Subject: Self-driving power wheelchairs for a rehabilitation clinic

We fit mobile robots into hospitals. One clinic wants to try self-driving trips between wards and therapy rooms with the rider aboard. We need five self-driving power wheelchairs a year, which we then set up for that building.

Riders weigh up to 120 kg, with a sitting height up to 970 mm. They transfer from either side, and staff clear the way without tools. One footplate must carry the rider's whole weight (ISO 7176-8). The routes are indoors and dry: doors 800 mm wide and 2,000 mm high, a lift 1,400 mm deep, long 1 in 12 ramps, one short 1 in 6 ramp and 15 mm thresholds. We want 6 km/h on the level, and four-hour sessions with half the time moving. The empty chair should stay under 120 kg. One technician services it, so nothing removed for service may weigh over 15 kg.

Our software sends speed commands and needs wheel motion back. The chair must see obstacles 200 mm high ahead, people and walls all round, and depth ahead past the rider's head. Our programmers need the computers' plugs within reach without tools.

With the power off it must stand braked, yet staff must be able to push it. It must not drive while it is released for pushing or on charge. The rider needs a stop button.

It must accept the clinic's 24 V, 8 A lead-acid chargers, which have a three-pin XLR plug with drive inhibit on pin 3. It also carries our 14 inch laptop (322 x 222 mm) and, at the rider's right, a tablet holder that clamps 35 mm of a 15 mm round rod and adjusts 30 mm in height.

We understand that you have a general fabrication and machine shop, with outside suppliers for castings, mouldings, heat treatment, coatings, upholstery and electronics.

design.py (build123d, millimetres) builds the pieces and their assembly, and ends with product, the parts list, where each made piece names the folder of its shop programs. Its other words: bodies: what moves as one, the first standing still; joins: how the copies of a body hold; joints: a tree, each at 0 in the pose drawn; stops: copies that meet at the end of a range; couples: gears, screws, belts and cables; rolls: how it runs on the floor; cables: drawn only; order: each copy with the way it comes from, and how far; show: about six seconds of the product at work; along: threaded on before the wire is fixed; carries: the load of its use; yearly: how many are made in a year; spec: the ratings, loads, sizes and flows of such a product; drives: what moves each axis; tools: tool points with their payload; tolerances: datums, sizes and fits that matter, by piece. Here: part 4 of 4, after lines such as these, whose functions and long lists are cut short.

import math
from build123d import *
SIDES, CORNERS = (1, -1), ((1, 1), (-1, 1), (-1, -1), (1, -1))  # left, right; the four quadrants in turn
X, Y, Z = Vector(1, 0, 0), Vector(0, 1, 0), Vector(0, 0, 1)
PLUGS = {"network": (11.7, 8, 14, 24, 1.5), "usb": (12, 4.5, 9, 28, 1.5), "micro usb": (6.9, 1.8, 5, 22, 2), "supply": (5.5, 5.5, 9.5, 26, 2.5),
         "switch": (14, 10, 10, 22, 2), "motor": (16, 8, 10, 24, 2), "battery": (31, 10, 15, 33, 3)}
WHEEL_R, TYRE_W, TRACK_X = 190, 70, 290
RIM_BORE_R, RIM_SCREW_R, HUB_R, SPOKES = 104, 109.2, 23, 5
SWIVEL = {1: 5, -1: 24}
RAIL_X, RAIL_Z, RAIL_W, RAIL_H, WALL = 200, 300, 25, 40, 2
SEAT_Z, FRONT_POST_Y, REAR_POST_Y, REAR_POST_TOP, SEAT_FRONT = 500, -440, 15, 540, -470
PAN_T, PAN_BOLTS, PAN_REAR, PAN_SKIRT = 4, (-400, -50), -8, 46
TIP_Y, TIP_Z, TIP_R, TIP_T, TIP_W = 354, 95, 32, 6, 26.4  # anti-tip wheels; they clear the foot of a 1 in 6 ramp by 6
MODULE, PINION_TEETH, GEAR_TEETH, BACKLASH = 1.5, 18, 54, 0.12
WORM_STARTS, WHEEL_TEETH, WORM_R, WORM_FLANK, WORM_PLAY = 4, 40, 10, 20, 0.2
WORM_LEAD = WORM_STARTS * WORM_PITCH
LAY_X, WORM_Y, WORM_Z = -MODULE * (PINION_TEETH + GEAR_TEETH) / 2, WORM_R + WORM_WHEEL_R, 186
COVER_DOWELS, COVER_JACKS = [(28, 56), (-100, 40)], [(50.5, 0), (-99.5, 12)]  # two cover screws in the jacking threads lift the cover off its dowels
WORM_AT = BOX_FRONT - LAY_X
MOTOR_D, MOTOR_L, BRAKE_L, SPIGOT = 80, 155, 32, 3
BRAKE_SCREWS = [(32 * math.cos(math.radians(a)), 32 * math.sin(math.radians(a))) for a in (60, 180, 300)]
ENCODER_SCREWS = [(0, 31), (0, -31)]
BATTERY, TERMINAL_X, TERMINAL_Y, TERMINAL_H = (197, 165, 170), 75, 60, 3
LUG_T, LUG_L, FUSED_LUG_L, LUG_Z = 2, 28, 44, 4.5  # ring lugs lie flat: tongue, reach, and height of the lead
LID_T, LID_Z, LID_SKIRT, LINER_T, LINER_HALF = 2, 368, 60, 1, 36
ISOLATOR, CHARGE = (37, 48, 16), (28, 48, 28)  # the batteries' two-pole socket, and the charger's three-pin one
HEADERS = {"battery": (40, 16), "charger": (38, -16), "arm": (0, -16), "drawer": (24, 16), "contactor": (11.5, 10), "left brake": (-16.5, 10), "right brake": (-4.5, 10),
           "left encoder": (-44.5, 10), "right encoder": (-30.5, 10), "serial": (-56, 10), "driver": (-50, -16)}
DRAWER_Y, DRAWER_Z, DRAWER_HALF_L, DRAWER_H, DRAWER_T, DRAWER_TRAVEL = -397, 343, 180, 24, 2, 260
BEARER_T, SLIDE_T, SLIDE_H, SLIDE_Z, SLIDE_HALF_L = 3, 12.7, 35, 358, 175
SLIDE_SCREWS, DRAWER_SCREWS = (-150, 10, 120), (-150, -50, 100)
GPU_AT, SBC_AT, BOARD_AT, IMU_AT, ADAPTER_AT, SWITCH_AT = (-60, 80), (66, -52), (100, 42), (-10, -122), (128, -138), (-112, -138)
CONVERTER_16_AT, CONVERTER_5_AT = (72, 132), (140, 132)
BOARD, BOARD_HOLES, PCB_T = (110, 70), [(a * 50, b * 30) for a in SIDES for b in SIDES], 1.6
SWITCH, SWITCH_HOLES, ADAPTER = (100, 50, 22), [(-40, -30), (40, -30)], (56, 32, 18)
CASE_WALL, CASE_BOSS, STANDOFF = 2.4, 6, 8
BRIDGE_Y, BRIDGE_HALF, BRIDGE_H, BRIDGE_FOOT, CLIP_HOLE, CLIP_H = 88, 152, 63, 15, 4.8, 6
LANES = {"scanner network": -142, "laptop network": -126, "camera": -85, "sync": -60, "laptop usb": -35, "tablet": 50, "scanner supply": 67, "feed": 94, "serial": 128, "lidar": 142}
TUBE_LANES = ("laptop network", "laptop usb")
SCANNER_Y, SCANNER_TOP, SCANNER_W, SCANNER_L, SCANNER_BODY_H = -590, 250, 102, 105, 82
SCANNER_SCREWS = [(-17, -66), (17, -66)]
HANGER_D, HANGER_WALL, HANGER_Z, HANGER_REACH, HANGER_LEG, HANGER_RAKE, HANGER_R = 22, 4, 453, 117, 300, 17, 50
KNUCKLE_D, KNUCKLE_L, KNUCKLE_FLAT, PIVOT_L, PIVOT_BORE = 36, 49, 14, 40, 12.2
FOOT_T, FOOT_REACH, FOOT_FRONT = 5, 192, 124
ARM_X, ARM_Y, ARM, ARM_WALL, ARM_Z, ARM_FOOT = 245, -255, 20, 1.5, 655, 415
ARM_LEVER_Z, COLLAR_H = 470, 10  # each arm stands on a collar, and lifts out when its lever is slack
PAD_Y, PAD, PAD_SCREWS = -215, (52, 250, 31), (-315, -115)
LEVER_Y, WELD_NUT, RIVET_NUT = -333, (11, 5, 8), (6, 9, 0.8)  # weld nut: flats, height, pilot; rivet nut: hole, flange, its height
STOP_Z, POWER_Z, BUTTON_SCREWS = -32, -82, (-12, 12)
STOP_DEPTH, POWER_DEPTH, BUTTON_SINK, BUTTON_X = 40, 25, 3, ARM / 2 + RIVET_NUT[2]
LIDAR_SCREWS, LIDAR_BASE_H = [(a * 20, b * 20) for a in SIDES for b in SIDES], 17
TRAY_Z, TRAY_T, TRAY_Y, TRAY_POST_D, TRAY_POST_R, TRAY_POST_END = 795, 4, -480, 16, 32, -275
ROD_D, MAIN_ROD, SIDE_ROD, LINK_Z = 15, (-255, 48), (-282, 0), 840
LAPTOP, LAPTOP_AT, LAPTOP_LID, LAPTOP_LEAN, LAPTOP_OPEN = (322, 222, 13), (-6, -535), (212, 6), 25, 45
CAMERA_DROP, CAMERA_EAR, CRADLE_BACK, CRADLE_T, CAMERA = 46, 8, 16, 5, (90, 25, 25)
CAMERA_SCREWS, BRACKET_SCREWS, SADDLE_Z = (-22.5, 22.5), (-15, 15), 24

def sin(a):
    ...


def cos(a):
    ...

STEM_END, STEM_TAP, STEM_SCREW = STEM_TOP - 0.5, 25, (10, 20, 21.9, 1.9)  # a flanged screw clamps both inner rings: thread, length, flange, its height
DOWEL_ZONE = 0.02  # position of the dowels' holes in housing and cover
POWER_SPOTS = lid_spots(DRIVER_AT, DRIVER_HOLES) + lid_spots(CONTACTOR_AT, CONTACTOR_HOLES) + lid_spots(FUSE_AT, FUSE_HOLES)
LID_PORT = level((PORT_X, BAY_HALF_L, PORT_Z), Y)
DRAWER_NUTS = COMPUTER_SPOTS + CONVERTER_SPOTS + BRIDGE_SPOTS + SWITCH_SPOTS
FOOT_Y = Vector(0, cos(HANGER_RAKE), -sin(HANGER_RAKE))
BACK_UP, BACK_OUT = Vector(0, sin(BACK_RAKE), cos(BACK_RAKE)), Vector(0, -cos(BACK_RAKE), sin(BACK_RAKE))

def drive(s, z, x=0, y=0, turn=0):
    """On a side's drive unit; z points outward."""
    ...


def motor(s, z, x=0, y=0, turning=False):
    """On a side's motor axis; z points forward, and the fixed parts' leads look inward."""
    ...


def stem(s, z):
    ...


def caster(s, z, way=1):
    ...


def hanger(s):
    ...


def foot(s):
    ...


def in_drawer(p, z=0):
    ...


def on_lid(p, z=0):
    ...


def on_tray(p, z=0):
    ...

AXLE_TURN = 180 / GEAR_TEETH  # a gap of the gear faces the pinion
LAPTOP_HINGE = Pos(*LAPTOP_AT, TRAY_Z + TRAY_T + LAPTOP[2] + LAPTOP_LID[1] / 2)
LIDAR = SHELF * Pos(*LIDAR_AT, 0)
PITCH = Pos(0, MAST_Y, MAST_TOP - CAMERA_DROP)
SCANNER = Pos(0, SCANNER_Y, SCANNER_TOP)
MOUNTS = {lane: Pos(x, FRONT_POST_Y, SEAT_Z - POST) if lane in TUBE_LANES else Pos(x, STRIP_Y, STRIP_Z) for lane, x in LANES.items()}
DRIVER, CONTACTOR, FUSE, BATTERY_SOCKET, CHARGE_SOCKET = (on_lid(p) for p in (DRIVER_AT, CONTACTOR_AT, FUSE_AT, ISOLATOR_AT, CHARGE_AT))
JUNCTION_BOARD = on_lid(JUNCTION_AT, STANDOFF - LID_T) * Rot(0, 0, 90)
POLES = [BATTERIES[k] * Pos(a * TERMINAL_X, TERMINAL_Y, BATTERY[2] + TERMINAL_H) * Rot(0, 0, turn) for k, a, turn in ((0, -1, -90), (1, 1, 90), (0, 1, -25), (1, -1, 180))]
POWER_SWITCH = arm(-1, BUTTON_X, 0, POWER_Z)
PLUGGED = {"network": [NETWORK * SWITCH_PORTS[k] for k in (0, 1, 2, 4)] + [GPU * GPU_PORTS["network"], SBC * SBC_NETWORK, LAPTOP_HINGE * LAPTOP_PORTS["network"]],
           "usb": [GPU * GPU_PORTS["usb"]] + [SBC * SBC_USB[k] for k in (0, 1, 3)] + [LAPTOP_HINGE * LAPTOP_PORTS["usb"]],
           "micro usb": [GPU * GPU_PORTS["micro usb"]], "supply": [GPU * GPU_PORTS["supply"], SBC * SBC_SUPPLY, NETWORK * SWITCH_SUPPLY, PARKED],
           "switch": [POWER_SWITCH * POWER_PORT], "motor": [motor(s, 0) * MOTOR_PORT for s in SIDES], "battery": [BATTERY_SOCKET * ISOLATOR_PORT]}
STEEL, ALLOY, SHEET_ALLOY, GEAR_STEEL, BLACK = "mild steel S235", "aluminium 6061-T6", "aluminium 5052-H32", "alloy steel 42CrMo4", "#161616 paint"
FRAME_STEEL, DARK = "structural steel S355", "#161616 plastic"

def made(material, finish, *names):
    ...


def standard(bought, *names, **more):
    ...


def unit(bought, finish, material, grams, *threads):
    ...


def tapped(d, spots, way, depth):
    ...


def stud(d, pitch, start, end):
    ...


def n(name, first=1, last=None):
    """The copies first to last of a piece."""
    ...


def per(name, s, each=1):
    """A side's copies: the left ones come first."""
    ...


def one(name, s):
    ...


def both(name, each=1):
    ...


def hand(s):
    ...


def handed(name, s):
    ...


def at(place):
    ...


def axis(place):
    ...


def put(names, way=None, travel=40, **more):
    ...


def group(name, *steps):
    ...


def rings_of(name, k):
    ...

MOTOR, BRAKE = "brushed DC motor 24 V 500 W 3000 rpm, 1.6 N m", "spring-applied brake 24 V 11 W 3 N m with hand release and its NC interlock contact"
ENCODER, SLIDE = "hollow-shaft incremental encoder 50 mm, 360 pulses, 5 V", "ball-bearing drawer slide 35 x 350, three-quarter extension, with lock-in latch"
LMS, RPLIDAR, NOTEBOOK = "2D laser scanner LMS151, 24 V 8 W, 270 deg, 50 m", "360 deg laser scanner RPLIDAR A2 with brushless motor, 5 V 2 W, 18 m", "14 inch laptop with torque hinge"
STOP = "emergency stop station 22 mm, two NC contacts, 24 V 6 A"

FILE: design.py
pieces = {
    **made(FRAME_STEEL, BLACK, "Side rail", "Front tube", "Head tube", "Cross tube", "Motor plate", "Hanger post", "Front post", "Rear post", "Seat rail", "Seat tube", "Arm stub", "Arm socket",
           "Fork", "Hanger", "Hanger head", "Hanger gusset", "Foot block", "Left footplate", "Right footplate", "Back post", "Back foot", "Back tab", "Arm upright", "Arm collar", "Arm tube", "Tray sleeve", "Roll bar"),
    **made(FRAME_STEEL, "#3d4146 paint", "Guard carrier"),
    **made(FRAME_STEEL, "#c9c39a zinc steel", "Crossbar"),
    **made(STEEL, BLACK, "Small crush sleeve", "Large crush sleeve", "Tip arm", "Battery box", "Box corner", "Cable strip", "Left bearer", "Right bearer", "Knuckle"),
    **made(SHEET_ALLOY, "#3d4146 paint", "Drawer", "Cable bridge"),
    **made(GEAR_STEEL, BLACK, "Stem"),
    **made("stainless steel 304", "stainless steel", "Tray post", "Stem spacer", "Hub spacer", "Axle spacer"),
    **made(GEAR_STEEL, "steel", "Layshaft", "Axle", "Output gear"),
    **made(ALLOY, "#1c1c1c anodised aluminium", "Left gear housing", "Right gear housing", "Left gear cover", "Right gear cover", "Mast clamp", "Holder link", "Main rod", "Side rod", "Mudguard spacer"),
    **made(ALLOY, "aluminium", "Drive rim", "Caster rim", "Seal sleeve", "Left tray shoe", "Right tray shoe", "Tray bar"),
    **made(SHEET_ALLOY, "aluminium", "Rim ring", "Caster ring", "Scanner angle", "Scanner shelf", "Tray"),
    **made(SHEET_ALLOY, BLACK, "Seat pan", "Battery lid"),
    **made("acetal (POM)", DARK, "Tip wheel", "Head cap", "Hub cap"),
    **made("PETG", DARK, "Left mudguard", "Right mudguard", "Shroud", "Camera bracket", "Camera cradle"),
    **made("PETG", "#55585c plastic", "GPU case", "GPU lid", "SBC case", "SBC lid"),
    **made("ABS", "#4a525a plastic", "Side guard", "Battery buffer"),
    **made("plywood", "plywood", "Back board"),
    **made("foam", "dark grey foam", "Back foam", "Battery pad"),
    **made("foam", "#1b1d1c foam", "Seat bolster"),
    **made("fabric", "black fabric", "Back cover"),
    **made("card", "#c6cdb4 card", "Back card"),
    **made("card", "#6b6f62 card", "Cover gasket"),  # oil-proof gasket paper
    **made("rubber EPDM", "black rubber", "Lid liner"),
    **made("FR4", "green", "Fuse board", "Junction board"),

    **standard("ISO4762 M8x120", "Caster axle"), **standard("ISO4762 M8x45", "Tip arm bolt", "Tip axle"),
    **standard("ISO4762 M6x55", "Mudguard bolt"), **standard("ISO4762 M6x40", "Battery box bolt", "Bearer bolt", "Foot block bolt", "Back bolt"),
    **standard("ISO4762 M6x18", "Gearbox bolt"), **standard("ISO4762 M6x16", "Rod screw"), **standard("ISO4762 M6x12", "Terminal screw"),
    **standard("ISO4762 M5x25", "Cover screw", "Pitch bolt"), **standard("ISO4762 M5x20", "Motor screw"), **standard("ISO4762 M5x12", "Scanner screw", "Pad screw"),
    **standard("ISO4762 M4x45", "Stop box screw"), **standard("ISO4762 M4x40", "Brake screw", "Bracket bolt"), **standard("ISO4762 M4x30", "Power switch screw"),
    **standard("ISO4762 M4x12", "Rim screw", "Caster ring screw"), **standard("ISO4762 M4x8", "Lid screw"),
    **standard("ISO4762 M3x20", "Battery socket screw"), **standard("ISO4762 M3x12", "Computer screw"), **standard("ISO4762 M3x8", "Lidar screw", "Camera screw", "Charge socket screw"),
    **standard("ISO4762 M3x6", "Encoder screw", "Board screw", "Converter screw", "Bridge screw", "Junction screw", "Network switch screw", "Knob screw"),
    **standard("ISO7380 M8x12", "Filler screw"), **standard("ISO7380 M6x40", "Pan bolt"), **standard("ISO7380 M5x16", "Angle bolt", "Crossbar bolt"),
    **standard("ISO7380 M4x8", "Slide screw", "Drawer screw", "Guard screw", "Shroud screw"),
    **standard("ISO10642 M4x12", "Shoe screw", "Tray bar screw"),
    **standard("ISO4026 M6x8", "Link set screw", "Mast set screw"), **standard("ISO4026 M6x10", "Handle set screw"),
    **standard("TAPPING 2.9x9.5", "Case screw"), **standard("TAPPING 4.2x16", "Back screw"),
    **standard("ISO7040 M12", "Wheel nut"), **standard("ISO7040 M8", "Tip arm nut", "Tip axle nut", "Caster axle nut"),
    **standard("ISO7040 M6", "Mudguard nut", "Battery box nut", "Bearer nut", "Foot block nut", "Back nut", "Pan nut"), **standard("ISO7040 M5", "Angle nut", "Crossbar nut", "Pitch nut"), **standard("ISO10511 M4", "Bracket nut"),
    **standard("ISO7089 M4", "Bracket washer"), **standard("ISO7089 M5", "Pitch washer"), **standard("ISO7089 M6", "Mudguard washer"), **standard("ISO7089 M8", "Tip axle washer"), **standard("NYLON M8", "Filler washer"),
    **standard("CLINCH M4", "Lid nut", "Guard nut"), **standard("CLINCH M3", "Socket nut", "Drawer nut"),
    **standard("ORING 37.1x1.6", "Head cap ring"), **standard("ORING 29.1x1.6", "Hub cap ring"), **standard("ORING 26x1", "Sleeve ring"),
    **standard("ISO2338 4x16", "Cover dowel"), **standard("ISO2338 6x32", "Hanger pin"), **standard("STANDOFF M3x8", "Standoff", "Lid standoff"),
    **standard("BEARING 6203", "Stem bearing inner", "Stem bearing outer"), **standard("BEARING 608", "Caster bearing inner", "Caster bearing outer"),
    **standard("BEARING 6001", "Worm bearing inner", "Worm bearing outer", "Layshaft bearing inner", "Layshaft bearing outer"),
    **standard("BEARING 6005", "Main bearing inner", "Main bearing outer"), **standard("BEARING 6003", "Tail bearing inner", "Tail bearing outer"),

    "Footplate pivot": unit("shoulder screw ISO 7379 12 x 60, M10", "blackened steel", "steel", 80, stud(10, 1.5, 0, -16)),
    "Footplate spring": unit("disc spring DIN 2093 C 25, 25 x 12.2 x 0.7, free height 1.6", "blackened steel", "spring steel", 2),
    "Weld nut": unit("weld nut DIN 929 M6", BLACK, "steel", 3, tapped(6, [(0, 0, -0.8)], Z, WELD_NUT[1] + 0.8)),
    "Rivet nut": unit("rivet nut M4, flat head", "zinc steel", "steel", 1, tapped(4, [(0, 0, -2)], -Z, 6)),
    **{name: unit("push-mount cable tie for a 4.8 hole in a 2 mm panel", DARK, "PA6", 1) for name in ("Cable clip", "Cable mount")},
    "Stem screw": unit("flanged button head screw ISO 7380-2 M10 x 20", "blackened steel", "steel", 20, stud(10, 1.5, 0, -STEM_SCREW[1])),
    "Drawer knob": unit("knob 10 x 10, M3", "chrome", "brass", 4, tapped(3, [(0, 0, 0)], Z, 6)),
    # Worm and wheel are bought as a matched set: the hobber cannot cut a throat, nor the grinder a worm's flanks
    "Worm": unit("worm shaft of a matched set, centres 40, module 1.5, 4 starts, 16MnCr5 case-hardened, flanks and journals ground", "steel", "hardened steel", 140),
    "Worm wheel": unit("throated worm wheel of a matched set, centres 40, module 1.5, 40 teeth, CuSn12, bore 16 with keyway", "bronze", "phosphor bronze", 400),
    "Wheel washer": unit("heavy washer DIN 7349 13 x 30 x 6", "zinc steel", "steel", 27),
    # The shims are picked from 0.8 to 1.2 for an end float of 0.1; they are drawn without it
    "Layshaft shim": unit("shim ring DIN 988 12 x 18 x 1", "steel", "steel", 1),
    "Axle shim": unit("shim ring DIN 988 17 x 24 x 1", "steel", "steel", 2),
    "Layshaft key": unit("parallel key DIN 6885 A 5 x 5 x 22", "steel", "steel", 4),
    "Gear key": unit("parallel key DIN 6885 A 6 x 6 x 20", "steel", "steel", 5),
    "Hub key": unit("parallel key DIN 6885 A 6 x 6 x 28", "steel", "steel", 8),
    "Input seal": unit("shaft seal DIN 3760 12 x 24 x 7 NBR", "black rubber", "rubber NBR", 4),
    "Output seal": unit("shaft seal DIN 3760 24 x 40 x 7 NBR", "black rubber", "rubber NBR", 9),
    "Coupling": unit("rubber-cushioned motor coupling 22 x 24, 10 mm D-bores, 6 N m", "black rubber", "steel", 35),
    "Rail plug": unit("tube plug 40 x 25", DARK, "HDPE", 6),
    "Seat plug": unit("tube plug 25 x 25", DARK, "HDPE", 4),
    "Arm plug": unit("tube plug 20 x 20", DARK, "HDPE", 3),
    "Hanger plug": unit("tube plug 22 round", DARK, "HDPE", 3),
    "Mast plug": unit("tube plug 16 round", DARK, "HDPE", 2),
    "Grommet": unit("rectangular grommet 46 x 24 for a 2 mm panel", "black rubber", "rubber", 4),
    "Caster tyre": unit("foam-filled tyre 9 x 3.00-4, 230 x 76", "#262626 rubber", "rubber", 950),
    "Drive tyre": unit("foam-filled tyre 2.75-9, 380 x 70", "#262626 rubber", "rubber", 2200),
    "Motor stator": unit(MOTOR, BLACK, "steel", 2300, tapped(4, [(*p, MOTOR_L) for p in BRAKE_SCREWS], -Z, 10)),
    "Motor rotor": unit(MOTOR, "copper", "steel", 1300),
    "Brake body": unit(BRAKE, BLACK, "steel", 520, tapped(3, [(*p, BRAKE_L) for p in ENCODER_SCREWS], -Z, 7)),
    "Brake disc": unit(BRAKE, "steel", "steel", 70),
    "Encoder body": unit(ENCODER, "dark grey paint", "aluminium", 130),
    "Encoder hub": unit(ENCODER, "steel", "steel", 25),
    "Battery": unit("sealed lead-acid battery 12 V 40 Ah, 197 x 165 x 170, with carrying strap", "#2a2a2c plastic", "ABS", 12500,
                    tapped(6, [(s * TERMINAL_X, TERMINAL_Y, BATTERY[2] + TERMINAL_H) for s in SIDES], -Z, 12)),
    "Battery lug": unit("ring lug M6 for 10 mm2", "tin", "copper", 6),
    "Fused lug": unit("battery terminal M6 for 10 mm2 with 100 A 32 V fuse", "#a01812 plastic", "copper", 25),
    "Motor driver": unit("two-channel brushed DC motor driver MDC2230, 24 V, 2 x 50 A, with encoder inputs and two open-drain outputs", "#303236 paint", "aluminium", 400),
    "Contactor": unit("DC contactor 24 V coil with suppressor, 120 A", DARK, "PA6-GF30", 350),
    "Main fuse": unit("MEGA fuse 80 A 32 V in covered holder, with 10 A auxiliary fuse", DARK, "PA6-GF30", 90),
    "Battery socket": unit("two-pole battery connector SB50, 24 V, 120 A at most", "#77797c plastic", "PC", 35),
    "Charge socket": unit("three-pin XLR charging socket in a surface housing, 24 V 16 A", DARK, "PC", 30),
    "Slide channel": unit(SLIDE, "zinc steel", "steel", 210, tapped(4, [(0, y, 0) for y in SLIDE_SCREWS], -X, 4.8)),
    "Slide runner": unit(SLIDE, "zinc steel", "steel", 130, tapped(4, [(-SLIDE_T, y, 0) for y in DRAWER_SCREWS], X, SLIDE_T - 5.2)),
    "GPU computer": unit("Jetson TX2 developer board, 16 V 30 W, with heat sink and fan", "#1d3324 plastic", "FR4", 480),
    "Small computer": unit("UP board x86 computer, 5 V 13 W, with heat sink", "#1d3324 plastic", "FR4", 90),
    "IMU board": unit("microcontroller board with nine-axis inertial sensor, 5 V 0.5 W", "#1c2f55 plastic", "FR4", 35),
    "Converter 16 V": unit("DC/DC converter 24 V to 16 V 8 A", "#303236 paint", "aluminium", 270),
    "Converter 5 V": unit("DC/DC converter 24 V to 5 V 6 A", "#303236 paint", "aluminium", 90),
    "Network switch": unit("five-port Gigabit Ethernet switch, 9 to 30 V 3 W", "#1c1c1e paint", "steel", 140),
    "Serial adapter": unit("isolated USB to RS232 adapter, 5 V 0.5 W", "white plastic", "ABS", 35),
    "Network plug": unit("RJ45 plug with boot, moulded on its patch lead", DARK, "PVC", 4),
    "USB plug": unit("USB A plug, moulded on its lead", DARK, "PVC", 5),
    "Micro USB plug": unit("USB micro-B plug, moulded on its lead", "#d8d4cc plastic", "PVC", 2),
    "Supply plug": unit("DC barrel plug 5.5, 24 V 7 A, moulded on its lead", DARK, "PVC", 4),
    "Plug tie": unit("releasable cable tie 4.8 x 200", DARK, "PA6", 1),
    "Switch plug": unit("six-pole latching plug, 24 V 13 A", DARK, "PA6", 8),
    "Motor plug": unit("two-pole keyed motor plug, 24 V 60 A", DARK, "PA6", 10),
    "Battery plug": unit("two-pole battery plug SB50, 24 V, 120 A at most", "#77797c plastic", "PC", 35),
    "Scanner body": unit(LMS, "#c4c4b0 paint", "aluminium", 800, *[tapped(5, [(s * SCANNER_W / 2, y, z) for y, z in SCANNER_SCREWS], X * -s, 9) for s in SIDES]),
    "Scanner hood": unit(LMS, "#0e0e10 plastic", "PC", 200),
    "Scanner plug cover": unit(LMS, "#2b2d2e paint", "aluminium", 100),
    "Lidar base": unit(RPLIDAR, DARK, "ABS", 110, tapped(3, [(*p, 0) for p in LIDAR_SCREWS], Z, 4)),
    "Lidar head": unit(RPLIDAR, DARK, "ABS", 80),
    "Camera": unit("depth camera RealSense D435, USB 5 V 3.5 W", "aluminium", "aluminium", 72, tapped(3, [(x, 0, 0) for x in CAMERA_SCREWS], -Y, 4)),
    "Laptop base": unit(NOTEBOOK, "#a3a69a paint", "aluminium", 1150),
    "Laptop lid": unit(NOTEBOOK, "#a3a69a paint", "aluminium", 450),
    "Cushion": unit("wheelchair cushion 43 x 43 cm, foam in a cloth cover", "#1b1d1c fabric", "foam", 650),
    "Arm pad": unit("wheelchair arm pad 250 x 52, polyurethane on a steel insert, M5 at 200", "#222326 plastic", "PVC", 190, tapped(5, [(0, y - PAD_Y, 0) for y in PAD_SCREWS], Z, 13)),
    "Stop box": unit(STOP, "#c9a318 plastic", "PC", 70),
    "Stop button": unit(STOP, "#a01812 plastic", "PC", 20),
    "Power switch": unit("latching on-off push button in a surface box, 24 V 16 A", DARK, "PC", 45),
    "Reflector": unit("self-adhesive side reflector 90 x 36, amber", "#e09a2a plastic", "acrylic", 18),
    **{name: unit("adjustable clamping lever M6 x 12", DARK, "zinc", 35, stud(6, 1, 12, 0)) for name in ("Clamp lever", "Tray lever", "Shoe lever", "Arm lever", "Hanger lever")},
}

bodies, joins, joints, couples, drives, stops = {"frame": ["Side rail-1"]}, [], [], [], [], []
WORM_RATIO, SPUR_RATIO = WHEEL_TEETH / WORM_STARTS, GEAR_TEETH / PINION_TEETH
FOOT_UP = round(90 + math.degrees((KNUCKLE_FLAT - HANGER_D / 2) / FOOT_REACH), 1)
LID_RANGE = [LAPTOP_LEAN - LAPTOP_OPEN, 90 + LAPTOP_LEAN]
_corner = math.hypot(CRADLE_BACK, CAMERA[2] / 2)
PITCH_RANGE = round(math.degrees(math.acos(CAMERA_EAR / _corner) - math.acos(CRADLE_BACK / _corner)), 1)
LEG_LIFT, ARM_LIFT, TRAY_LIFT = 170, 102, 130


def hinge(name, on, place, way, members, **more):
    bodies[name] = members
    joints.append({"name": name, "type": "hinge", "on": on, "moves": name, "at": at(place), "axis": list(way), **more})


def lift(name, on, place, travel, members, rests, clamp, **more):
    """What stands on a stop and lifts off by hand, once its lever is slack."""
    bodies[name] = members
    joints.append({"name": name, "type": "slide", "on": on, "moves": name, "at": at(place), "axis": list(Z), "range": [0, travel], "comes_out": True, "holds_by": clamp, **more})
    stops.append({"joint": name, "at": 0, "between": rests})


def join(kind, *pairs):
    joins.extend([a, b, kind] for a, b in pairs)


for s in SIDES:
    side, housing, k = hand(s), handed("gear housing", s), 1 + 2 * (s < 0)
    o = lambda name: one(name, s)
    hinge(f"{side} wheel", "frame", drive(s, TRACK_X), X, [o(p) for p in ("Axle", "Output gear", "Gear key", "Axle shim", "Main bearing inner", "Tail bearing inner", "Hub key", "Drive rim", "Drive tyre", "Rim ring", "Wheel washer", "Wheel nut", "Hub cap", "Hub cap ring")] + per("Rim screw", s, SPOKES))
    hinge(f"{side} layshaft", "frame", drive(s, WORM_Z, LAY_X), X, [o(p) for p in ("Layshaft", "Worm wheel", "Layshaft key", "Layshaft shim")] + per("Layshaft bearing inner", s, 2))
    hinge(f"{side} rotor", "frame", motor(s, WORM_AT), Y, [o(p) for p in ("Worm", "Coupling", "Motor rotor", "Brake disc", "Encoder hub")] + per("Worm bearing inner", s, 2))
    hinge(f"{side} swivel", "frame", stem(s, 0), Z, [o(p) for p in ("Fork", "Stem", "Stem spacer", "Stem screw", "Hub spacer", "Caster axle", "Caster axle nut")]
          + per("Stem bearing inner", s, 2) + per("Caster bearing inner", s, 2) + per("Axle spacer", s, 2))
    hinge(f"{side} caster", f"{side} swivel", caster(s, 0), axis(caster(s, 0)), [o("Caster rim"), o("Caster tyre"), o("Caster ring")] + per("Caster ring screw", s, SPOKES) + per("Caster bearing outer", s, 2))
    hinge(f"{side} tip wheel", "frame", Pos(s * RAIL_X, TIP_Y, TIP_Z), X, [o("Tip wheel")])
    lift(f"{side} leg rest", "frame", hanger(s), LEG_LIFT, [o(p) for p in ("Hanger", "Hanger head", "Hanger gusset", "Hanger pin", "Hanger lever", "Hanger plug", "Foot block", "Footplate spring", "Footplate pivot")]
         + per("Foot block bolt", s, 2) + per("Foot block nut", s, 2), [o("Hanger head"), o("Hanger post")], [o("Hanger lever"), o("Hanger post")])
    lift(f"{side} arm", "frame", Pos(s * ARM_X, ARM_Y, ARM_LEVER_Z), ARM_LIFT,
         [o(p) for p in ("Arm upright", "Arm collar", "Arm tube", "Tray sleeve", "Guard carrier", "Side guard", "Arm pad", "Reflector", "Tray post", "Weld nut", "Tray lever")]
         + per("Arm plug", s, 3) + per("Guard nut", s, 4) + per("Guard screw", s, 4) + per("Pad screw", s, 2), [o("Arm collar"), o("Arm socket")], [o("Arm lever"), o("Arm upright")], after={"tray": TRAY_LIFT})
    hinge(f"{side} footplate", f"{side} leg rest", foot(s), FOOT_Y * s, [handed("footplate", s), o("Knuckle")], range=[0, FOOT_UP], holds_by=[o("Footplate spring"), o("Knuckle")])
    stops += [{"joint": f"{side} footplate", "at": angle, "between": [handed("footplate", s), o(p)]} for angle, p in ((0, "Foot block"), (FOOT_UP, "Hanger"))]
    couples += [{"follows": f"{side} layshaft", "drive": f"{side} wheel", "ratio": -SPUR_RATIO, "between": [o("Layshaft"), o("Output gear")]},
                {"follows": f"{side} rotor", "drive": f"{side} layshaft", "ratio": WORM_RATIO, "between": [o("Worm"), o("Worm wheel")]}]
    # 1.6 N m at 26 A and 3.1 N m at the driver's 50 A, times 30, at 75% efficiency; 100 rpm is 7.2 km/h
    drives.append({"joint": f"{side} wheel", "by": [o("Motor stator"), o("Motor rotor")], "rated": 36, "peak": 70, "speed": 600, "brake": True})
    # MIG fillet welds
    join("weld", *[(o("Side rail"), p) for p in ("Front tube-1", *both("Cross tube"), o("Motor plate"), o("Front post"), o("Rear post"), *per("Small crush sleeve", s, 4), *per("Large crush sleeve", s, 2))],
         *[("Front tube-1", o(p)) for p in ("Head tube", "Hanger post")],
         *[(o("Seat rail"), p) for p in (o("Front post"), o("Rear post"), "Seat tube-1", "Cable strip-1", o("Arm stub"))], *[(p, o("Arm socket")) for p in (o("Arm stub"), f"Weld nut-{3 + (s < 0)}")],
         (o("Fork"), o("Stem")), (o("Hanger"), o("Hanger head")), *[(o(p), o("Hanger gusset")) for p in ("Hanger", "Hanger head")], (handed("footplate", s), o("Knuckle")),
         *[(o("Back post"), p) for p in (o("Back foot"), *per("Back tab", s, 2))], *[(p, o("Seat rail")) for p in n("Small crush sleeve", 12 + k, 13 + k)],
         *[(o("Arm upright"), o(p)) for p in ("Arm tube", "Arm collar")], (o("Arm tube"), o("Tray sleeve")), (o("Tray sleeve"), o("Weld nut")), *[(o(p), o("Guard carrier")) for p in ("Arm upright", "Arm tube")])
    join("press", (o("Rail plug"), o("Side rail")), (o("Seat plug"), o("Seat rail")), (o("Hanger plug"), o("Hanger")), (o("Mast plug"), "Roll bar-1"), *zip(per("Arm plug", s, 3), map(o, ("Arm tube", "Arm tube", "Arm upright"))),
         *[(o("Head cap ring"), o(p)) for p in ("Head cap", "Head tube")], *[(o("Hub cap ring"), o(p)) for p in ("Hub cap", "Drive rim")], *[(p, o("Guard carrier")) for p in per("Guard nut", s, 4)],
         *[(p, o("Head tube")) for p in per("Stem bearing outer", s, 2)], *[(p, o("Caster rim")) for p in per("Caster bearing outer", s, 2)],
         (f"Stem bearing inner-{k}", o("Stem")), (f"Worm bearing inner-{k + 1}", o("Worm")), *[(p, o("Layshaft")) for p in per("Layshaft bearing inner", s, 2)],
         (o("Output gear"), o("Axle")), (o("Hanger pin"), o("Hanger head")), (o("Motor plug"), o("Motor stator")),
         (o("Main bearing inner"), o("Axle")), (o("Tail bearing inner"), o("Axle")), (o("Output seal"), housing), (o("Input seal"), o("Seal sleeve")), *[(p, housing) for p in per("Cover dowel", s, 2)])
    # Each tyre goes on tight, and the ring's screws hold its beads against the flange
    join("press", (o("Caster tyre"), o("Caster rim")), (o("Drive tyre"), o("Drive rim")))
    join("clamp", (o("Foot block"), o("Hanger")))
    join("glue", (o("Reflector"), o("Guard carrier")), *[(p, "Battery lid-1") for p in per("Battery pad", s, 2)])
join("weld", *zip(n("Small crush sleeve", 9, 12), both("Cross tube")[::-1] * 2), *[(p, "Battery box-1") for p in n("Box corner", 1, 4)])
LID_NUTS = n("Lid nut", 1, len(POWER_SPOTS)) + n("Socket nut", 1, 4) + n("Lid standoff", 1, 4)
SKIRT_NUTS = n("Lid nut", len(POWER_SPOTS) + 1, len(POWER_SPOTS) + 4)
join("press", *[(p, "Drawer-1") for p in n("Standoff", 1, 8) + n("Drawer nut", 1, len(DRAWER_NUTS))], *[(p, "Battery lid-1") for p in LID_NUTS + SKIRT_NUTS])
join("press", *zip(n("Network plug", 1, 7), ["Network switch-1"] * 4 + ["GPU computer-1", "Small computer-1", "Laptop base-1"]), *zip(n("USB plug", 1, 5), ["GPU computer-1", *["Small computer-1"] * 3, "Laptop base-1"]),
     *zip(n("Supply plug", 1, 3), ("GPU computer-1", "Small computer-1", "Network switch-1")), ("Micro USB plug-1", "GPU computer-1"), ("Switch plug-1", "Power switch-1"), ("Battery plug-1", "Battery socket-1"))
join("crimp", *[(p, "Arm upright-2") for p in n("Rivet nut", 1, 4)])
join("tie", ("Plug tie-1", "Tray post-1"), ("Plug tie-1", "Supply plug-4"))
join("snap", *[(p, "Cable bridge-1") for p in n("Cable clip", 1, len(LANES))])
join("glue", ("Back foam-1", "Back board-1"), ("Back cover-1", "Back board-1"), ("Seat bolster-1", "Seat pan-1"), ("Lid liner-1", "Battery lid-1"), *[(p, "Battery box-1") for p in n("Battery buffer", 1, 6)])  # contact adhesive
CABLE_MOUNTS = n("Cable mount", 1, len(LANES))
join("snap", *[(p, "Seat tube-1" if lane in TUBE_LANES else "Cable strip-1") for p, lane in zip(CABLE_MOUNTS, LANES)])
# These four sit on self-adhesive hook-and-loop tape, and pull off by hand
join("glue", ("Back card-1", "Back cover-1"), ("Cushion-1", "Seat pan-1"), ("Serial adapter-1", "Drawer-1"), ("Laptop base-1", "Tray-1"))

DRAWER_PLUGS = n("Network plug", 1, 6) + n("USB plug", 1, 4) + n("Supply plug", 1, 3) + ["Micro USB plug-1"]
bodies["left arm"] += ["Supply plug-4", "Plug tie-1"]
bodies["right arm"] += ["Stop box-1", "Stop button-1", "Power switch-1", "Switch plug-1"] + n("Rivet nut", 1, 4) + both("Stop box screw") + both("Power switch screw")
# The tray lifts straight off its posts, to let the rider in and out
lift("tray", "left arm", on_tray((ARM_X, 0)), TRAY_LIFT, ["Tray-1", "Left tray shoe-1", "Right tray shoe-1", "Tray bar-1", "Main rod-1", "Rod screw-1", "Side rod-1", "Holder link-1", "Link set screw-1", "Clamp lever-1",
                                                          "Laptop base-1", "Network plug-7", "USB plug-5"] + both("Shoe screw", 2) + both("Shoe lever") + both("Tray bar screw"), ["Tray-1", "Tray post-1"], ["Shoe lever-1", "Tray post-1"])
bodies["drawer"] = (["Drawer-1", "Drawer knob-1", "Knob screw-1", "Fuse board-1", "IMU board-1", "GPU case-1", "GPU computer-1", "GPU lid-1", "SBC case-1", "Small computer-1", "SBC lid-1", "Converter 16 V-1", "Converter 5 V-1"]
                    + ["Network switch-1", "Serial adapter-1", "Cable bridge-1"] + both("Network switch screw") + DRAWER_PLUGS
                    + both("Bridge screw") + n("Cable clip", 1, len(LANES)) + n("Drawer nut", 1, len(DRAWER_NUTS)) + both("Slide runner") + both("Drawer screw", 3) + both("Converter screw", 2) + [p for name in ("Standoff", "Board screw", "Computer screw", "Case screw") for p in n(name, 1, 8)])
joints.append({"name": "drawer", "type": "slide", "on": "frame", "moves": "drawer", "at": [0, DRAWER_Y, SLIDE_Z], "axis": [0, -1, 0], "range": [0, DRAWER_TRAVEL], "holds_by": ["Slide runner-1", "Slide channel-1"]})
hinge("camera pitch", "frame", PITCH, X, ["Camera cradle-1", "Camera-1"] + both("Camera screw"), range=[-PITCH_RANGE, PITCH_RANGE], holds_by=["Camera cradle-1", "Camera bracket-1"])
hinge("laptop lid", "tray", LAPTOP_HINGE, -X, ["Laptop lid-1"], range=LID_RANGE, holds_by=["Laptop lid-1", "Laptop base-1"])
hinge("lidar", "frame", LIDAR, Z, ["Lidar head-1"])
drives.append({"joint": "lidar", "by": ["Lidar base-1", "Lidar head-1"], "rated": 0.005, "peak": 0.01, "speed": 3600, "brake": False})
stops += [{"joint": "drawer", "at": v, "between": ["Slide runner-1", "Slide channel-1"]} for v in (0, DRAWER_TRAVEL)]
stops += [{"joint": "camera pitch", "at": s * PITCH_RANGE, "between": ["Camera cradle-1", "Camera bracket-1"]} for s in SIDES]
stops += [{"joint": "laptop lid", "at": v, "between": ["Laptop lid-1", "Laptop base-1"]} for v in LID_RANGE]


def side_steps(s, *steps):
    """Steps of (piece, copies a side, way on the left side, travel), mirrored for the right."""
    return [put(per(name, s, each), Vector(way.X * s, way.Y, way.Z), travel) for name, each, way, travel in steps]


def caster_steps(s):
    side, k, out = hand(s), 1 + 2 * (s < 0), Vector(axis(caster(s, 0)))
    o = lambda name: one(name, s)
    return [group(f"{side} caster wheel", put(o("Caster rim")), put(o("Caster tyre"), out * -s, 80), put(o("Caster ring"), out * -s), put(per("Caster ring screw", s, SPOKES), out * -s, 20),
                  put(rings_of("Caster bearing", k), out), put(o("Hub spacer"), -out, 60), put(rings_of("Caster bearing", k + 1), -out),
                  put(f"Axle spacer-{k}", out), put(f"Axle spacer-{k + 1}", -out)),
            group(f"{side} fork", put(o("Fork")), put(o("Stem"), Z, 20), put(f"@{side} caster wheel", -Z, 200), put(o("Caster axle"), out * s, 130), put(o("Caster axle nut"), out * -s, 20)),
            put(rings_of("Stem bearing", k), -Z), put(o("Stem spacer"), Z, 60), put(rings_of("Stem bearing", k + 1), Z), put(f"@{side} fork", -Z, 80),
            put(o("Stem screw"), Z), group(f"{side} head cap", put(o("Head cap")), put(o("Head cap ring"), -Z, 10)), put(f"@{side} head cap", Z, 20)]


def drive_steps(s):
    side, k, out = hand(s), 1 + 2 * (s < 0), X * s
    o = lambda name: one(name, s)
    key_way = lambda turn: (drive(s, 0, turn=turn) * Pos(1, 0, 0)).position - drive(s, 0).position
    return [group(f"{side} worm", put(o("Worm")), put(rings_of("Worm bearing", k + 1), -Y)),
            group(f"{side} sleeve", put(o("Seal sleeve")), put(o("Input seal"), Y, 20), put(o("Sleeve ring"), -Y, 15)),
            group(f"{side} layshaft", put(o("Layshaft")), put(o("Layshaft key"), key_way(0), 10), put(o("Worm wheel"), out, 50), put(o("Layshaft shim"), out, 20),
                  put(rings_of("Layshaft bearing", k), out, 20), put(rings_of("Layshaft bearing", k + 1), -out, 20)),
            group(f"{side} axle", put(o("Axle")), put(o("Gear key"), key_way(AXLE_TURN), 10), put(o("Output gear"), -out), put(o("Axle shim"), -out, 20),
                  put(rings_of("Tail bearing", 1 + (s < 0)), -out, 20), put(rings_of("Main bearing", 1 + (s < 0)), out, 130)),
            # Both shafts go into the housing in mesh; the worm is then screwed through its wheel into the far bearing
            group(f"{side} gears", put(f"@{side} axle"), put(f"@{side} layshaft", -Y, 30)),
            group(f"{side} drive", put(handed("gear housing", s)), put(per("Cover dowel", s, 2), -out, 20), put(rings_of("Worm bearing", k), -Y, 130), put(f"@{side} gears", -out, 190),
                  put(f"@{side} worm", -Y, 130, lead=WORM_LEAD, at=at(motor(s, WORM_AT))), put(f"@{side} sleeve", -Y, 50), put(o("Filler washer"), out, 10), put(o("Filler screw"), out, 20),
                  put(o("Cover gasket"), -out, 20), put(handed("gear cover", s), -out, 30), put(per("Cover screw", s, 6), -out), put(o("Output seal"), out, 110), put(o("Coupling"), -Y),
                  put([o("Motor stator"), o("Motor rotor")], -Y), put(per("Motor screw", s, 4), -Y, 30), put([o("Brake body"), o("Brake disc")], -Y, 70), put(per("Brake screw", s, 3), -Y, 50),
                  put([o("Encoder body"), o("Encoder hub")], -Y), put(per("Encoder screw", s, 2), -Y, 20), put(o("Motor plug"), -out, 15)),
            put(f"@{side} drive", -Z, 200), put(per("Gearbox bolt", s, 6), Z, 25),
            *side_steps(s, ("Tip arm", 1, X, 20), ("Tip arm bolt", 2, X, 50), ("Tip arm nut", 2, -X, 20)), put(f"Axle spacer-{5 + (s < 0)}", -out, 20),
            *side_steps(s, ("Tip wheel", 1, -X, 30), ("Tip axle washer", 1, -X, 20), ("Tip axle", 1, -X, 50), ("Tip axle nut", 1, X, 20), ("Mudguard spacer", 2, X, 20)),
            put(handed("mudguard", s), out, 110), *side_steps(s, ("Mudguard washer", 2, X, 20), ("Mudguard bolt", 2, X, 60), ("Mudguard nut", 2, -X, 20)),
            group(f"{side} wheel", put(o("Drive rim")), put(o("Drive tyre"), -out, 80), put(o("Rim ring"), -out), put(per("Rim screw", s, SPOKES), -out, 20)),
            put(o("Hub key"), key_way(AXLE_TURN), 10), put(f"@{side} wheel", out, 90), *side_steps(s, ("Wheel washer", 1, X, 30), ("Wheel nut", 1, X, 30)),
            group(f"{side} hub cap", put(o("Hub cap")), put(o("Hub cap ring"), -out, 10)), put(f"@{side} hub cap", out, 20)]

def leg_steps(s):
    side, up = hand(s), Vector(axis(foot(s)))
    o = lambda name: one(name, s)
    return [group(f"{side} footplate", put(handed("footplate", s)), put(o("Knuckle"), up)),
            group(f"{side} leg rest", put(o("Hanger head")), put(o("Hanger"), -Y, 30), put(o("Hanger gusset"), -Z), put(o("Hanger pin"), X * s), put(o("Hanger lever"), X * s, 15),
                  put(o("Foot block"), -up, 70), *side_steps(s, ("Foot block bolt", 2, X, 50), ("Foot block nut", 2, -X, 15)), put(o("Hanger plug"), -up, 20),
                  put(o("Footplate spring"), -FOOT_Y, 20), put(f"@{side} footplate", -FOOT_Y, 90), put(o("Footplate pivot"), -FOOT_Y, 90)),
            put(f"@{side} leg rest", Z, LEG_LIFT)]


def arm_steps(s):
    return [group(f"{hand(s)} arm", put(one("Arm upright", s)), *side_steps(s, ("Arm collar", 1, -Z, 120), ("Arm tube", 1, Z, 30), ("Tray sleeve", 1, -Z, 30), ("Weld nut", 1, -Z, 20), ("Guard carrier", 1, -X, 20), ("Guard nut", 4, X, 20)),
                  *[put(p, way, 20) for p, way in zip(per("Arm plug", s, 3), (-Y, Y, -Z))],
                  *side_steps(s, ("Side guard", 1, -X, 20), ("Guard screw", 4, -X, 20), ("Reflector", 1, X, 30), ("Arm pad", 1, Z, 20), ("Pad screw", 2, -Z, 60)),
                  *([put(n("Rivet nut", 1, 4), -X, 20), put(["Stop box-1", "Stop button-1"], -X), put(both("Stop box screw"), -X, 70), put("Power switch-1", -X), put(both("Power switch screw"), -X, 50)] if s < 0 else [])),
            put(f"@{hand(s)} arm", Z, 120), put(one("Arm lever", s), Y, 15), put(one("Tray post", s), -Y, 80), put(one("Tray lever", s), -Z, 15)]


LINK_WAY = Vector(MAIN_ROD[0] - SIDE_ROD[0], MAIN_ROD[1] - SIDE_ROD[1]).normalized()
# Screws without a lock nut, set screws too, go in with medium thread locker; those in plastic and wood, and the levers, go in dry.
order = [
    put("Front tube-1"), put(both("Head tube"), Z, 70), put(both("Side rail"), Y), put(both("Cross tube"), Z),
    *[step for s in SIDES for step in side_steps(s, ("Small crush sleeve", 4, X, 30), ("Large crush sleeve", 2, X, 30))], put(n("Small crush sleeve", 9, 12), Z, 30),
    put(both("Motor plate"), -Z), put(both("Hanger post"), Z), put(both("Front post") + both("Rear post"), Z),
    put(both("Seat rail"), Z, 80), put(n("Small crush sleeve", 13, 16), Z, 30), put(["Seat tube-1", "Cable strip-1"], Z), put(both("Arm stub"), Z), put(both("Arm socket"), Z, 120), put(n("Weld nut", 3, 4), Y, 10),
    put(both("Rail plug"), Y, 20), put(both("Seat plug"), -Y, 12),
    *[step for s in SIDES for step in caster_steps(s) + drive_steps(s)],
    group("battery box", put("Battery box-1"), *[put(p, (a, b, 0), 20) for p, (a, b) in zip(n("Box corner", 1, 4), CORNERS)], put(n("Battery buffer", 1, 6), Z, 100)), put("@battery box", Z, 400), put("Battery-1", Z, 400), put("Battery-2", Z, 400),
    put(n("Battery lug", 1, 3) + ["Fused lug-1"], Z), put(n("Terminal screw", 1, 4), Z),
    group("lid", put("Battery lid-1"), put(LID_NUTS, -Z, 10), put(SKIRT_NUTS[:2], -X, 10), put(SKIRT_NUTS[2:], X, 10), put(both("Battery pad", 2) + ["Lid liner-1"], -Z), put("Grommet-1", Y, 10),
          put(["Motor driver-1", "Contactor-1", "Main fuse-1", "Charge socket-1", "Battery socket-1", "Junction board-1"], Z),
          put(n("Lid screw", 1, 8) + both("Charge socket screw") + both("Battery socket screw") + n("Junction screw", 1, 4), Z, 30)),
    put("@lid", Z, 250), put(n("Battery box bolt", 1, 4), Z, 50), put(n("Battery box nut", 1, 4), -Z, 15),
    *[step for s in SIDES for step in (group(f"{hand(s)} slide", put(handed("bearer", s)), put([one("Slide channel", s), one("Slide runner", s)], X * -s), put(per("Slide screw", s, 3), X * s, 20)),
                                       put(f"@{hand(s)} slide", path=[[-s * 70, 0, 0], [0, 0, 45], [0, -450, 0]]), *side_steps(s, ("Bearer bolt", 2, -X, 80), ("Bearer nut", 2, X, 12)))],
    group("drawer", put("Drawer-1"), put(n("Standoff", 1, 8) + n("Drawer nut", 1, len(DRAWER_NUTS)), -Z, 20), put("Drawer knob-1", -Y, 10), put("Knob screw-1", Y, 15)),
    put("@drawer", -Y, 380), *[put(per("Drawer screw", s, 3), path=[[-s * 30, 0, 0], [0, 0, 40], [0, -400, 0]]) for s in SIDES],
    put(["Fuse board-1", "IMU board-1", "GPU case-1", "SBC case-1", "Converter 16 V-1", "Converter 5 V-1", "Network switch-1", "Serial adapter-1"], Z), put(["GPU computer-1", "Small computer-1"], Z, 55),
    put(n("Board screw", 1, 8) + n("Computer screw", 1, 8) + n("Converter screw", 1, 4) + both("Network switch screw"), Z, 105), put(["GPU lid-1", "SBC lid-1"], Z, 20), put(n("Case screw", 1, 8), Z, 20),
    put(n("Network plug", 1, 4) + ["Supply plug-3"], Y, 16),
    *[put(plugs, path=[list(way * 20), [0, 0, 65], [0, -250, 0]]) for plugs, way in ((["Network plug-5", "USB plug-1", "Micro USB plug-1"] + both("Supply plug"), -Y), (["Network plug-6"] + n("USB plug", 2, 4), X))],
    group("bridge", put("Cable bridge-1"), put(n("Cable clip", 1, len(LANES)), Z, 10)), put("@bridge", Z, 70), put(both("Bridge screw"), Z, 70),
    group("scanner", put("Crossbar-1"), put(both("Scanner angle"), -Z), put(n("Angle bolt", 1, 4), -Z, 20), put(n("Angle nut", 1, 4), Z, 20), put(["Scanner body-1", "Scanner hood-1", "Scanner plug cover-1"], -Z, 120),
          *[put(per("Scanner screw", s, 2), X * s, 20) for s in SIDES]),
    put("@scanner", -Y, 120), put(n("Crossbar bolt", 1, 4), -Y, 20), put(n("Crossbar nut", 1, 4), Y, 15), *[step for s in SIDES for step in leg_steps(s)],
    put(CABLE_MOUNTS, -Z, 10), group("seat pan", put("Seat pan-1"), put("Seat bolster-1", -Y, 20)), put("@seat pan", Z, 80), put(n("Pan bolt", 1, 4), Z), put(n("Pan nut", 1, 4), -Z, 15),
    group("shelf", put("Scanner shelf-1"), put(["Lidar base-1", "Lidar head-1"], Z), put(n("Lidar screw", 1, 4), -Z, 20)),
    *[step for s in SIDES for step in (group(f"{hand(s)} back post", put(one("Back foot", s)), put(one("Back post", s), Z), put(per("Back tab", s, 2), X * -s, 20)), put(f"@{hand(s)} back post", Z, 150))],
    put("@shelf", X), *[step for s in SIDES for step in side_steps(s, ("Back bolt", 2, X, 50), ("Back nut", 2, -X, 15))],
    group("backrest", put("Back board-1"), put("Back foam-1", BACK_OUT), put("Back cover-1", BACK_OUT, 50)), put("@backrest", BACK_OUT), put(n("Back screw", 1, 4), -BACK_OUT),
    put("Cushion-1", -Y, 460), put("Back card-1", BACK_UP, 340), *[step for s in SIDES for step in arm_steps(s)],
    group("camera", put("Camera cradle-1"), put("Camera-1", -Y), put(both("Camera screw"), Y, 15)),
    group("roll bar", put("Roll bar-1"), put(both("Mast plug"), -Z, 20), put("Camera bracket-1", -Z), put(both("Bracket bolt"), Z, 50), put(both("Bracket washer"), -Z, 20), put(both("Bracket nut"), -Z, 20),
          put("@camera", -Y), put("Pitch bolt-1", -X), put("Pitch washer-1", X, 20), put("Pitch nut-1", X, 20)),
    put(both("Mast clamp"), Y), put(both("Handle set screw"), Z, 20), put("@roll bar", Z, 90), put(n("Mast set screw", 1, 4), Y, 20),
    group("tray", put("Tray-1"), put(["Left tray shoe-1", "Right tray shoe-1", "Tray bar-1"], -Z), put(n("Shoe screw", 1, 4) + both("Tray bar screw"), Z), put(both("Shoe lever"), Y, 15),
          put("Main rod-1", Z), put("Rod screw-1", -Z, 25), put("Side rod-1", Z, 70), put("Holder link-1", Z, 90), put("Link set screw-1", -LINK_WAY, 15), put("Clamp lever-1", LINK_WAY, 15)),
    put("@tray", Z, TRAY_LIFT), put(["Laptop base-1", "Laptop lid-1"], Z), put(["Network plug-7", "USB plug-5"], -X, 16), put("Switch plug-1", -Z, 15), put("Supply plug-4", -X), put("Plug tie-1", in_place="tied"),
    put("Shroud-1", Y, 340), *[put(per("Shroud screw", s, 2), X * s, 15) for s in SIDES], put("Battery plug-1", Y, 20),
]


def cable(d, finish, start, *spots):
    """start and the last of spots are the ways out of and into the terminals. A body's name holds for the spots after it, and a spot may come with its own way."""
    body, route = "frame", []
    for p in spots[:-1]:
        if isinstance(p, str):
            body = p
        else:
            route.append((body, Vector(p[0]), p[1]) if isinstance(p, list) else (body, Vector(p), None))
    steps = [b[1] - a[1] for a, b in zip(route, route[1:])]
    ways = [start, *[(a / a.dot(a) + b / b.dot(b)).normalized() for a, b in zip(steps, steps[1:])], spots[-1]]  # each on the circle through its neighbours
    return {"d": d, "finish": finish, "through": [[body, list(p), list(own or way)] for (body, p, own), way in zip(route, ways)]}


def u_turn(a, b, way):
    """The spots of a half circle that leaves a along way and comes back at b."""
    a, b = Vector(a), Vector(b)
    return [[a, way], [(a + b) / 2 + way * ((b - a).length / 2), (b - a).normalized()], [b, -way]]


def spot(place, x=0, y=0, z=0):
    return (place * Pos(x, y, z)).position


LEAD, RED, PALE = "black rubber", "#a01812 rubber", "#d8d4cc rubber"
GREEN = "#1f5a34 rubber"
BOARD_INLET, BOARD_OUTLETS = (0, 26), [(x, -26) for x in (-33, -11, 11, 33)]
deck = lambda x, y, z: spot(on_lid((x, y), z))
tray = lambda x, y, z: spot(on_tray((x, y), TRAY_T + z))
inside = lambda x, y, z: spot(in_drawer((x, y), z))
header = lambda name: spot(JUNCTION_BOARD, *HEADERS[name], PCB_T)
driver_terminal = lambda x: spot(DRIVER, x, 60, 16)
board_terminal = lambda x, y: spot(in_drawer(BOARD_AT, STANDOFF - DRAWER_T), x, y, PCB_T)
scanner_socket = lambda x: spot(SCANNER, x, 34, 24)
lug_end = lambda k, length=LUG_L: spot(POLES[k], 0, length, LUG_Z)
tail = lambda kind, k=0, x=0: spot(PLUGGED[kind][k], x, 0, PLUGS[kind][3])
IMU = in_drawer(IMU_AT, STANDOFF - DRAWER_T)


def to_drawer(lane):
    """A service loop from a mount under the seat to a clip on the bridge, long enough for the open drawer."""
    x, y, z = inside(LANES[lane], BRIDGE_Y, BRIDGE_H + CLIP_H)
    mount, way = spot(MOUNTS[lane], z=-CLIP_H), -Y if lane in TUBE_LANES else Y
    upper = [] if lane in TUBE_LANES else u_turn((x, -380, 486), (x, -380, 452), -Y)
    *lower, last = u_turn((x, y + 22, 452), (x, y + 22, z), Y)
    return [[mount + way * 3, -way], [mount - way * 3, -way], *upper, *lower, "drawer", last, [(x, y - 3, z), -Y]]


def to_gpu(kind):
    """From the bridge, over the case, into the plug in that lane."""
    return u_turn(tail(kind) + Z * 50, tail(kind), -Y)


def through_port(x):
    """Through the grommet in the lid's rear wall."""
    return [[spot(on_lid((0, 0), -LID_T) * LID_PORT, -x, 0, z), Y] for z in (-4, 6)]


# Rails, all:
#   24 V, 80 A: two batteries in series, fused plus terminal, battery plug, main fuse, contactor, motor driver (2 x 26 A rated, 2 x 50 A for seconds); 10 mm2.
#   24 V, 10 A: auxiliary fuse, junction board, on-off switch, junction board, fuse board; 1.5 mm2. Its fuses feed the front scanner (2 A), both converters (7.5 A, 3 A) and the network switch (2 A), under 8 A in all.
#   24 V, 3 A, from the junction board's own fuse: inhibit relay, stop button, then the plus of both brakes and, through the microswitches of both hand releases in series, the contactor's coil.
#   24 V, 8 A: an outside charger, through the charge socket and the auxiliary fuse. Its plug ties pin 3 to minus; that pulls the inhibit relay, so the contactor drops and the brakes close.
#   16 V, 8 A: converter to the graphics computer, whose USB feeds the camera, and to a tablet's plug. 5 V, 6 A: converter to the small computer, whose USB feeds side scanner, IMU board and serial adapter.
# Loads:
#   motors: driver channels 1 and 2, 2 x 6 mm2 each. Brakes: 0.5 A each, switched to minus by the driver's two 1 A outputs, with flyback diodes on the junction board. Encoders: the driver's inputs, shielded.
#   brakes, encoders, RS232 and the stop input each have a keyed header on the junction board; one lead joins that to the driver's 15-pin plug.
#   hand releases: each brake's lead has four cores, two for its coil and two for its interlock contact, a microswitch inside the brake; a lever at freewheel opens that, so the contactor drops and the chair can't be driven.
#   stop button: one NC contact feeds the contactor's coil and the brakes, the other the driver's stop input; the motors lose their supply and the brakes close.
# Data:
#   the network switch joins laptop, front scanner, graphics computer and small computer. The small computer commands the driver, and reads its encoder counts, through the serial adapter.
#   camera: USB 3 to the graphics computer, sync lead to the IMU board. Laptop: also USB to the graphics computer's service port; it runs on its own battery. Both computers cool themselves.
cables = [
    # Batteries and power parts
    cable(7, LEAD, X, *u_turn(lug_end(0), lug_end(1), X), -X),
    cable(7, RED, Y, lug_end(3, FUSED_LUG_L), (68, 115, 351), *through_port(-5), *u_turn((43, 214, 351), tail("battery", x=-8), Y), -Y),
    cable(7, LEAD, Vector(sin(25), cos(25), 0), lug_end(2), (92, 45, 351), (80, 115, 351), *through_port(5), *u_turn((53, 214, 351), tail("battery", x=8), Y), -Y),
    cable(7, RED, -Y, spot(BATTERY_SOCKET, 8, -ISOLATOR[1] / 2, 8), spot(FUSE, -4, 32, 12), -Y),
    cable(7, RED, Z, spot(FUSE, 0, -20, 30), spot(CONTACTOR, 16, 0, 60), Vector(-0.8, 0.6, 0)),
    cable(7, RED, -Y, spot(CONTACTOR, -12, -4, 60), deck(-62, 20, 58), driver_terminal(-36), -Z),
    cable(7, LEAD, -Y, spot(BATTERY_SOCKET, -8, -ISOLATOR[1] / 2, 8), deck(-9, 70, 13), deck(-6, 38, 34), [deck(6, 8, 44), -Y], driver_terminal(36), -Z),
    *[cable(10, LEAD, Z, driver_terminal(s * 12), [deck(s * 12 - 27, -52, 50), -Y], deck(s * 26 - 27, -170, 50), (s * 40 - 20, -203, 372), (s * 48 - 10, -203, 300), (s * 62, -236, 240), tail("motor", s < 0), X * s) for s in SIDES],
    # Junction board
    *[cable(4, LEAD, X * -s, spot(motor(s, MOTOR_L + 14), -38), (s * 60 + 30, -280, 250), (s * 5 + 84, -205, 300), (s * 4 + 74, -202, 385), deck(68 + 3 * s, -150, 48 - 5 * s), header(f"{hand(s)} brake"), -Z) for s in SIDES],
    *[cable(5, LEAD, X * -s, spot(motor(s, MOTOR_L + BRAKE_L + 24), -32), (s * 70 + 10, -315, 262), (s * 5 + 58, -205, 305), (s * 4 + 56, -199, 378), deck(58 + 3 * s, -158, 34 - 3 * s), header(f"{hand(s)} encoder"), -Z) for s in SIDES],
    cable(5, LEAD, Z, header("driver"), [deck(87, -150, 28), -Y], deck(50, -182, 16), deck(-5, -182, 13), spot(DRIVER, 0, -75, 13), Y),
    cable(4, RED, X, spot(FUSE, 14, -10, 16), deck(56, 25, 32), deck(58, -18, 44), header("battery"), -Z),
    cable(4, LEAD, Z, driver_terminal(44), header("battery") + Y * 5, -Z),
    cable(6, LEAD, Z, header("charger"), deck(86, -12, 38), deck(76, 70, 20), spot(CHARGE_SOCKET, 0, 10 - CHARGE[1] / 2, 14), Y),
    cable(4, LEAD, Z, header("contactor"), deck(42, -56, 56), deck(-22, 8, 66), deck(-42, 28, 42), spot(CONTACTOR, 0, -24, 20), Y),
    cable(7, LEAD, -Z, "right arm", tail("switch"), "frame", (-274, -268, 450), (-268, -215, 424), (-215, -190, 428), (-140, -190, 440), (-30, -190, 446), deck(82, -150, 62), deck(88, -104, 50), header("arm"), -Z),
    cable(5, LEAD, -Z, "right arm", spot(POWER_SWITCH, -POWER_DEPTH / 2, -27, STOP_Z - POWER_Z - 21), spot(POWER_SWITCH, -POWER_DEPTH / 2, -27, 18), -Z),
    cable(5, RED, Z, header("drawer"), [deck(60, -92, 68), -Y], deck(64, -160, 76), (86, -225, 476), *to_drawer("feed"), [inside(98, 68, 51), -Z], board_terminal(*BOARD_INLET), -Z),
    cable(4, LEAD, Z, header("serial"), deck(72, -160, 34), (114, -215, 456), *to_drawer("serial"), inside(128, -90, 56), spot(in_drawer(ADAPTER_AT), z=ADAPTER[2]), -Z),
    # In the drawer
    cable(4, LEAD, Z, "drawer", board_terminal(*BOARD_OUTLETS[1]), inside(84, 35, 43), inside(76, 86, 52), spot(in_drawer(CONVERTER_16_AT), 0, -20, 32), -Z),
    cable(4, LEAD, Z, "drawer", board_terminal(*BOARD_OUTLETS[2]), inside(118, 35, 43), inside(134, 85, 46), spot(in_drawer(CONVERTER_5_AT), 0, -15, 22), -Z),
    cable(3, LEAD, Z, "drawer", board_terminal(*BOARD_OUTLETS[3]), inside(120, -8, 44), inside(20, -52, 42), inside(-52, -68, 18), tail("supply", 2), -Y),
    cable(4, LEAD, Z, "drawer", spot(in_drawer(CONVERTER_16_AT), -30, -14, 32), [inside(42, 100, 50), -Y], inside(40, -5, 52), inside(22, -44, 40), inside(-4, -54, 22), tail("supply", 0), Y),
    cable(3, LEAD, Z, "drawer", spot(in_drawer(CONVERTER_5_AT), 6, -10, 22), inside(146, 92, 44), inside(116, -14, 54), *u_turn(tail("supply", 1) + Z * 30, tail("supply", 1), -Y), Y),
    cable(4, LEAD, Y, "drawer", tail("network", 2), tail("network", 4), Y),
    cable(4, LEAD, Y, "drawer", tail("network", 3), inside(-62, -64, 30), inside(20, -70, 38), *u_turn(tail("network", 5) + Z * 27, tail("network", 5), X), -X),
    cable(3, LEAD, X, "drawer", spot(IMU, 45, 0, 4), inside(80, -108, 8), inside(142, -96, 8), inside(160, -70, 10), tail("usb", 1), -X),
    cable(3, LEAD, Y, "drawer", spot(in_drawer(ADAPTER_AT), 20, ADAPTER[1] / 2, 12), inside(160, -76, 19), tail("usb", 2), -X),
    # Sensors, laptop and tablet plug
    cable(5, LEAD, Z, *u_turn(scanner_socket(6), scanner_socket(6) + Y * 32, Z), (10, -494, 248), (36, -240, 290), (38, -206, 335), (40, -208, 400), (58, -230, 466),
          *to_drawer("scanner supply"), inside(67, 36, 56), board_terminal(*BOARD_OUTLETS[0]), -Z),
    cable(5, GREEN, Z, *u_turn(scanner_socket(-18), scanner_socket(-18) + Y * 32, Z), (-22, -494, 248), (-50, -330, 284), (-80, -240, 300), (-86, -206, 340), (-105, -212, 420), (-132, -232, 466),
          *to_drawer("scanner network"), inside(-144, -15, 64), tail("network", 0), -Y),
    cable(3, LEAD, X, spot(LIDAR, 38, 0, 6), spot(LIDAR, 52, -20, 5), spot(LIDAR, 25, -50, 2), spot(LIDAR, -60, -92, 3), (234, -135, 484), (204, -185, 462), (152, -235, 476),
          *to_drawer("lidar"), inside(148, 10, 58), inside(158, -22, 34), tail("usb", 3), -X),
    cable(4, LEAD, X, "camera pitch", spot(PITCH, 45, -CRADLE_BACK - CRADLE_T - 12), "frame", (76, 106, 1715), (90, 114, 1520), (136, 118, 1330), (178, 118, 1255), (203, 120, 1190), (215, 133, 1130), (202, 151, 1070), (185, 138, 1010),
          (182, 120, 950), (172, 100, 860), (174, 62, 700), (165, 42, 520), (140, -8, 460), (60, -105, 468), (-68, -222, 480), *to_drawer("camera"), *to_gpu("usb"), Y),
    cable(3, LEAD, -X, "camera pitch", spot(PITCH, -45, -CRADLE_BACK - CRADLE_T - 12), "frame", (-72, 106, 1715), (-78, 114, 1520), (-114, 118, 1337), (-162, 118, 1253), (-200, 120, 1205), (-215, 133, 1170), (-202, 151, 1120),
          (-185, 138, 1040), (-182, 120, 960), (-172, 100, 860), (-174, 62, 700), (-165, 42, 520), (-140, -8, 460), (-72, -190, 490), *to_drawer("sync"), inside(-56, -20, 66), inside(-34, -76, 48), spot(IMU, -15, 24, 10), -Z),
    cable(5, LEAD, -X, "tray", tail("network", 6), (-270, -520, 806), (-316, -520, 805), (-334, -520, 770), "frame", (-333, -520, 690), (-312, -520, 530), (-262, -505, 440), (-222, -466, 436), (-178, -464, 440), (-137, -463.5, 454),
          *to_drawer("laptop network"), inside(-128, -15, 64), tail("network", 1), -Y),
    cable(4, PALE, -X, "tray", tail("usb", 4), tray(-232, 68, 6), tray(-266, 72, 20), tray(-294, 60, 40), tray(-304, 34, 28), tray(-284, 20, 8), tray(-262, 8, 3), tray(-266, -20, 3),
          tray(-296, -26, 6), tray(-312, 4, 10), tray(-296, 80, 3), tray(-230, 150, 2), tray(-150, 174, 2), tray(150, 174, 2),
          (200, -288, 797), (216, -292, 755), "left arm", (242, -358, 700), (266, -358, 640), "frame", (274, -340, 565), (240, -430, 480), (220, -465, 440), (178, -464, 442), (110, -459, 464), [(-19, -459, 469), -X],
          *to_drawer("laptop usb"), *to_gpu("micro usb"), Y),
    cable(3, LEAD, X, "left arm", tail("supply", 3), (262, -450, 702), (264, -380, 668), (279, -300, 676), (284, -240, 640), (288, -205, 590), (286, -180, 570), (282, -170, 600), (268, -176, 600), "frame",
          (244, -185, 520), (222, -200, 462), (160, -212, 464), (100, -212, 486), (58, -240, 490), *to_drawer("tablet"), inside(52, 66, 54), inside(54, 80, 40), inside(54, 94, 24), spot(in_drawer(CONVERTER_16_AT), -18, -28, 20), Y),
]

product = {
    "name": "Self-driving wheelchair",
    "yearly": 5,
    "pieces": pieces, "bodies": bodies, "joins": joins, "joints": joints, "stops": stops, "couples": couples, "drives": drives, "cables": cables, "order": order,
    "tolerances": {f"{hand(s).capitalize()} gear {piece}": {"features": [{"at": [x * s, y, z], "position": DOWEL_ZONE} for x, y in COVER_DOWELS]} for s in SIDES for piece, z in (("housing", 4), ("cover", -4))},
    "rolls": {"along": [0, -1, 0], "wheels": [[f"{hand(s)} {joint}", one(piece, s)] for joint, piece in (("wheel", "Drive tyre"), ("caster", "Caster tyre")) for s in SIDES]},
    "tools": [{"on": "Seat pan-1", "at": [0, -220, SEAT_Z + PAN_T], "payload_kg": 120}],
    "carries": [{"on": ["Seat pan-1"], "newtons": 1200}],
    "show": [{"move": {"left swivel": -SWIVEL[1], "right swivel": -SWIVEL[-1], "lidar": 360, "camera pitch": 20}, "seconds": 0.7},
             {"move": {"roll": 900, "lidar": 1440}, "seconds": 2},
             {"move": {"roll": 750, "left swivel": 180 - SWIVEL[1], "right swivel": 180 - SWIVEL[-1], "lidar": 1800, "camera pitch": -15}, "seconds": 1},
             {"move": {"roll": 300, "lidar": 2520}, "seconds": 1},
             *[{"move": {"drawer": out}, "seconds": 0.5} for out in (DRAWER_TRAVEL, 0)],
             {"move": {"left footplate": FOOT_UP, "right footplate": FOOT_UP}, "seconds": 0.8}],
    "spec": {"grams": 95000, "size": [675, 1200, 1810], "volts": 24, "watts": 1100,
             "loads": [{"on": "Left footplate-1", "newtons": 1180, "way": list(-Z), "at": list(spot(foot(1), -105, -55, -KNUCKLE_FLAT))}]},  # the rider's weight on one footplate, ISO 7176-8
}
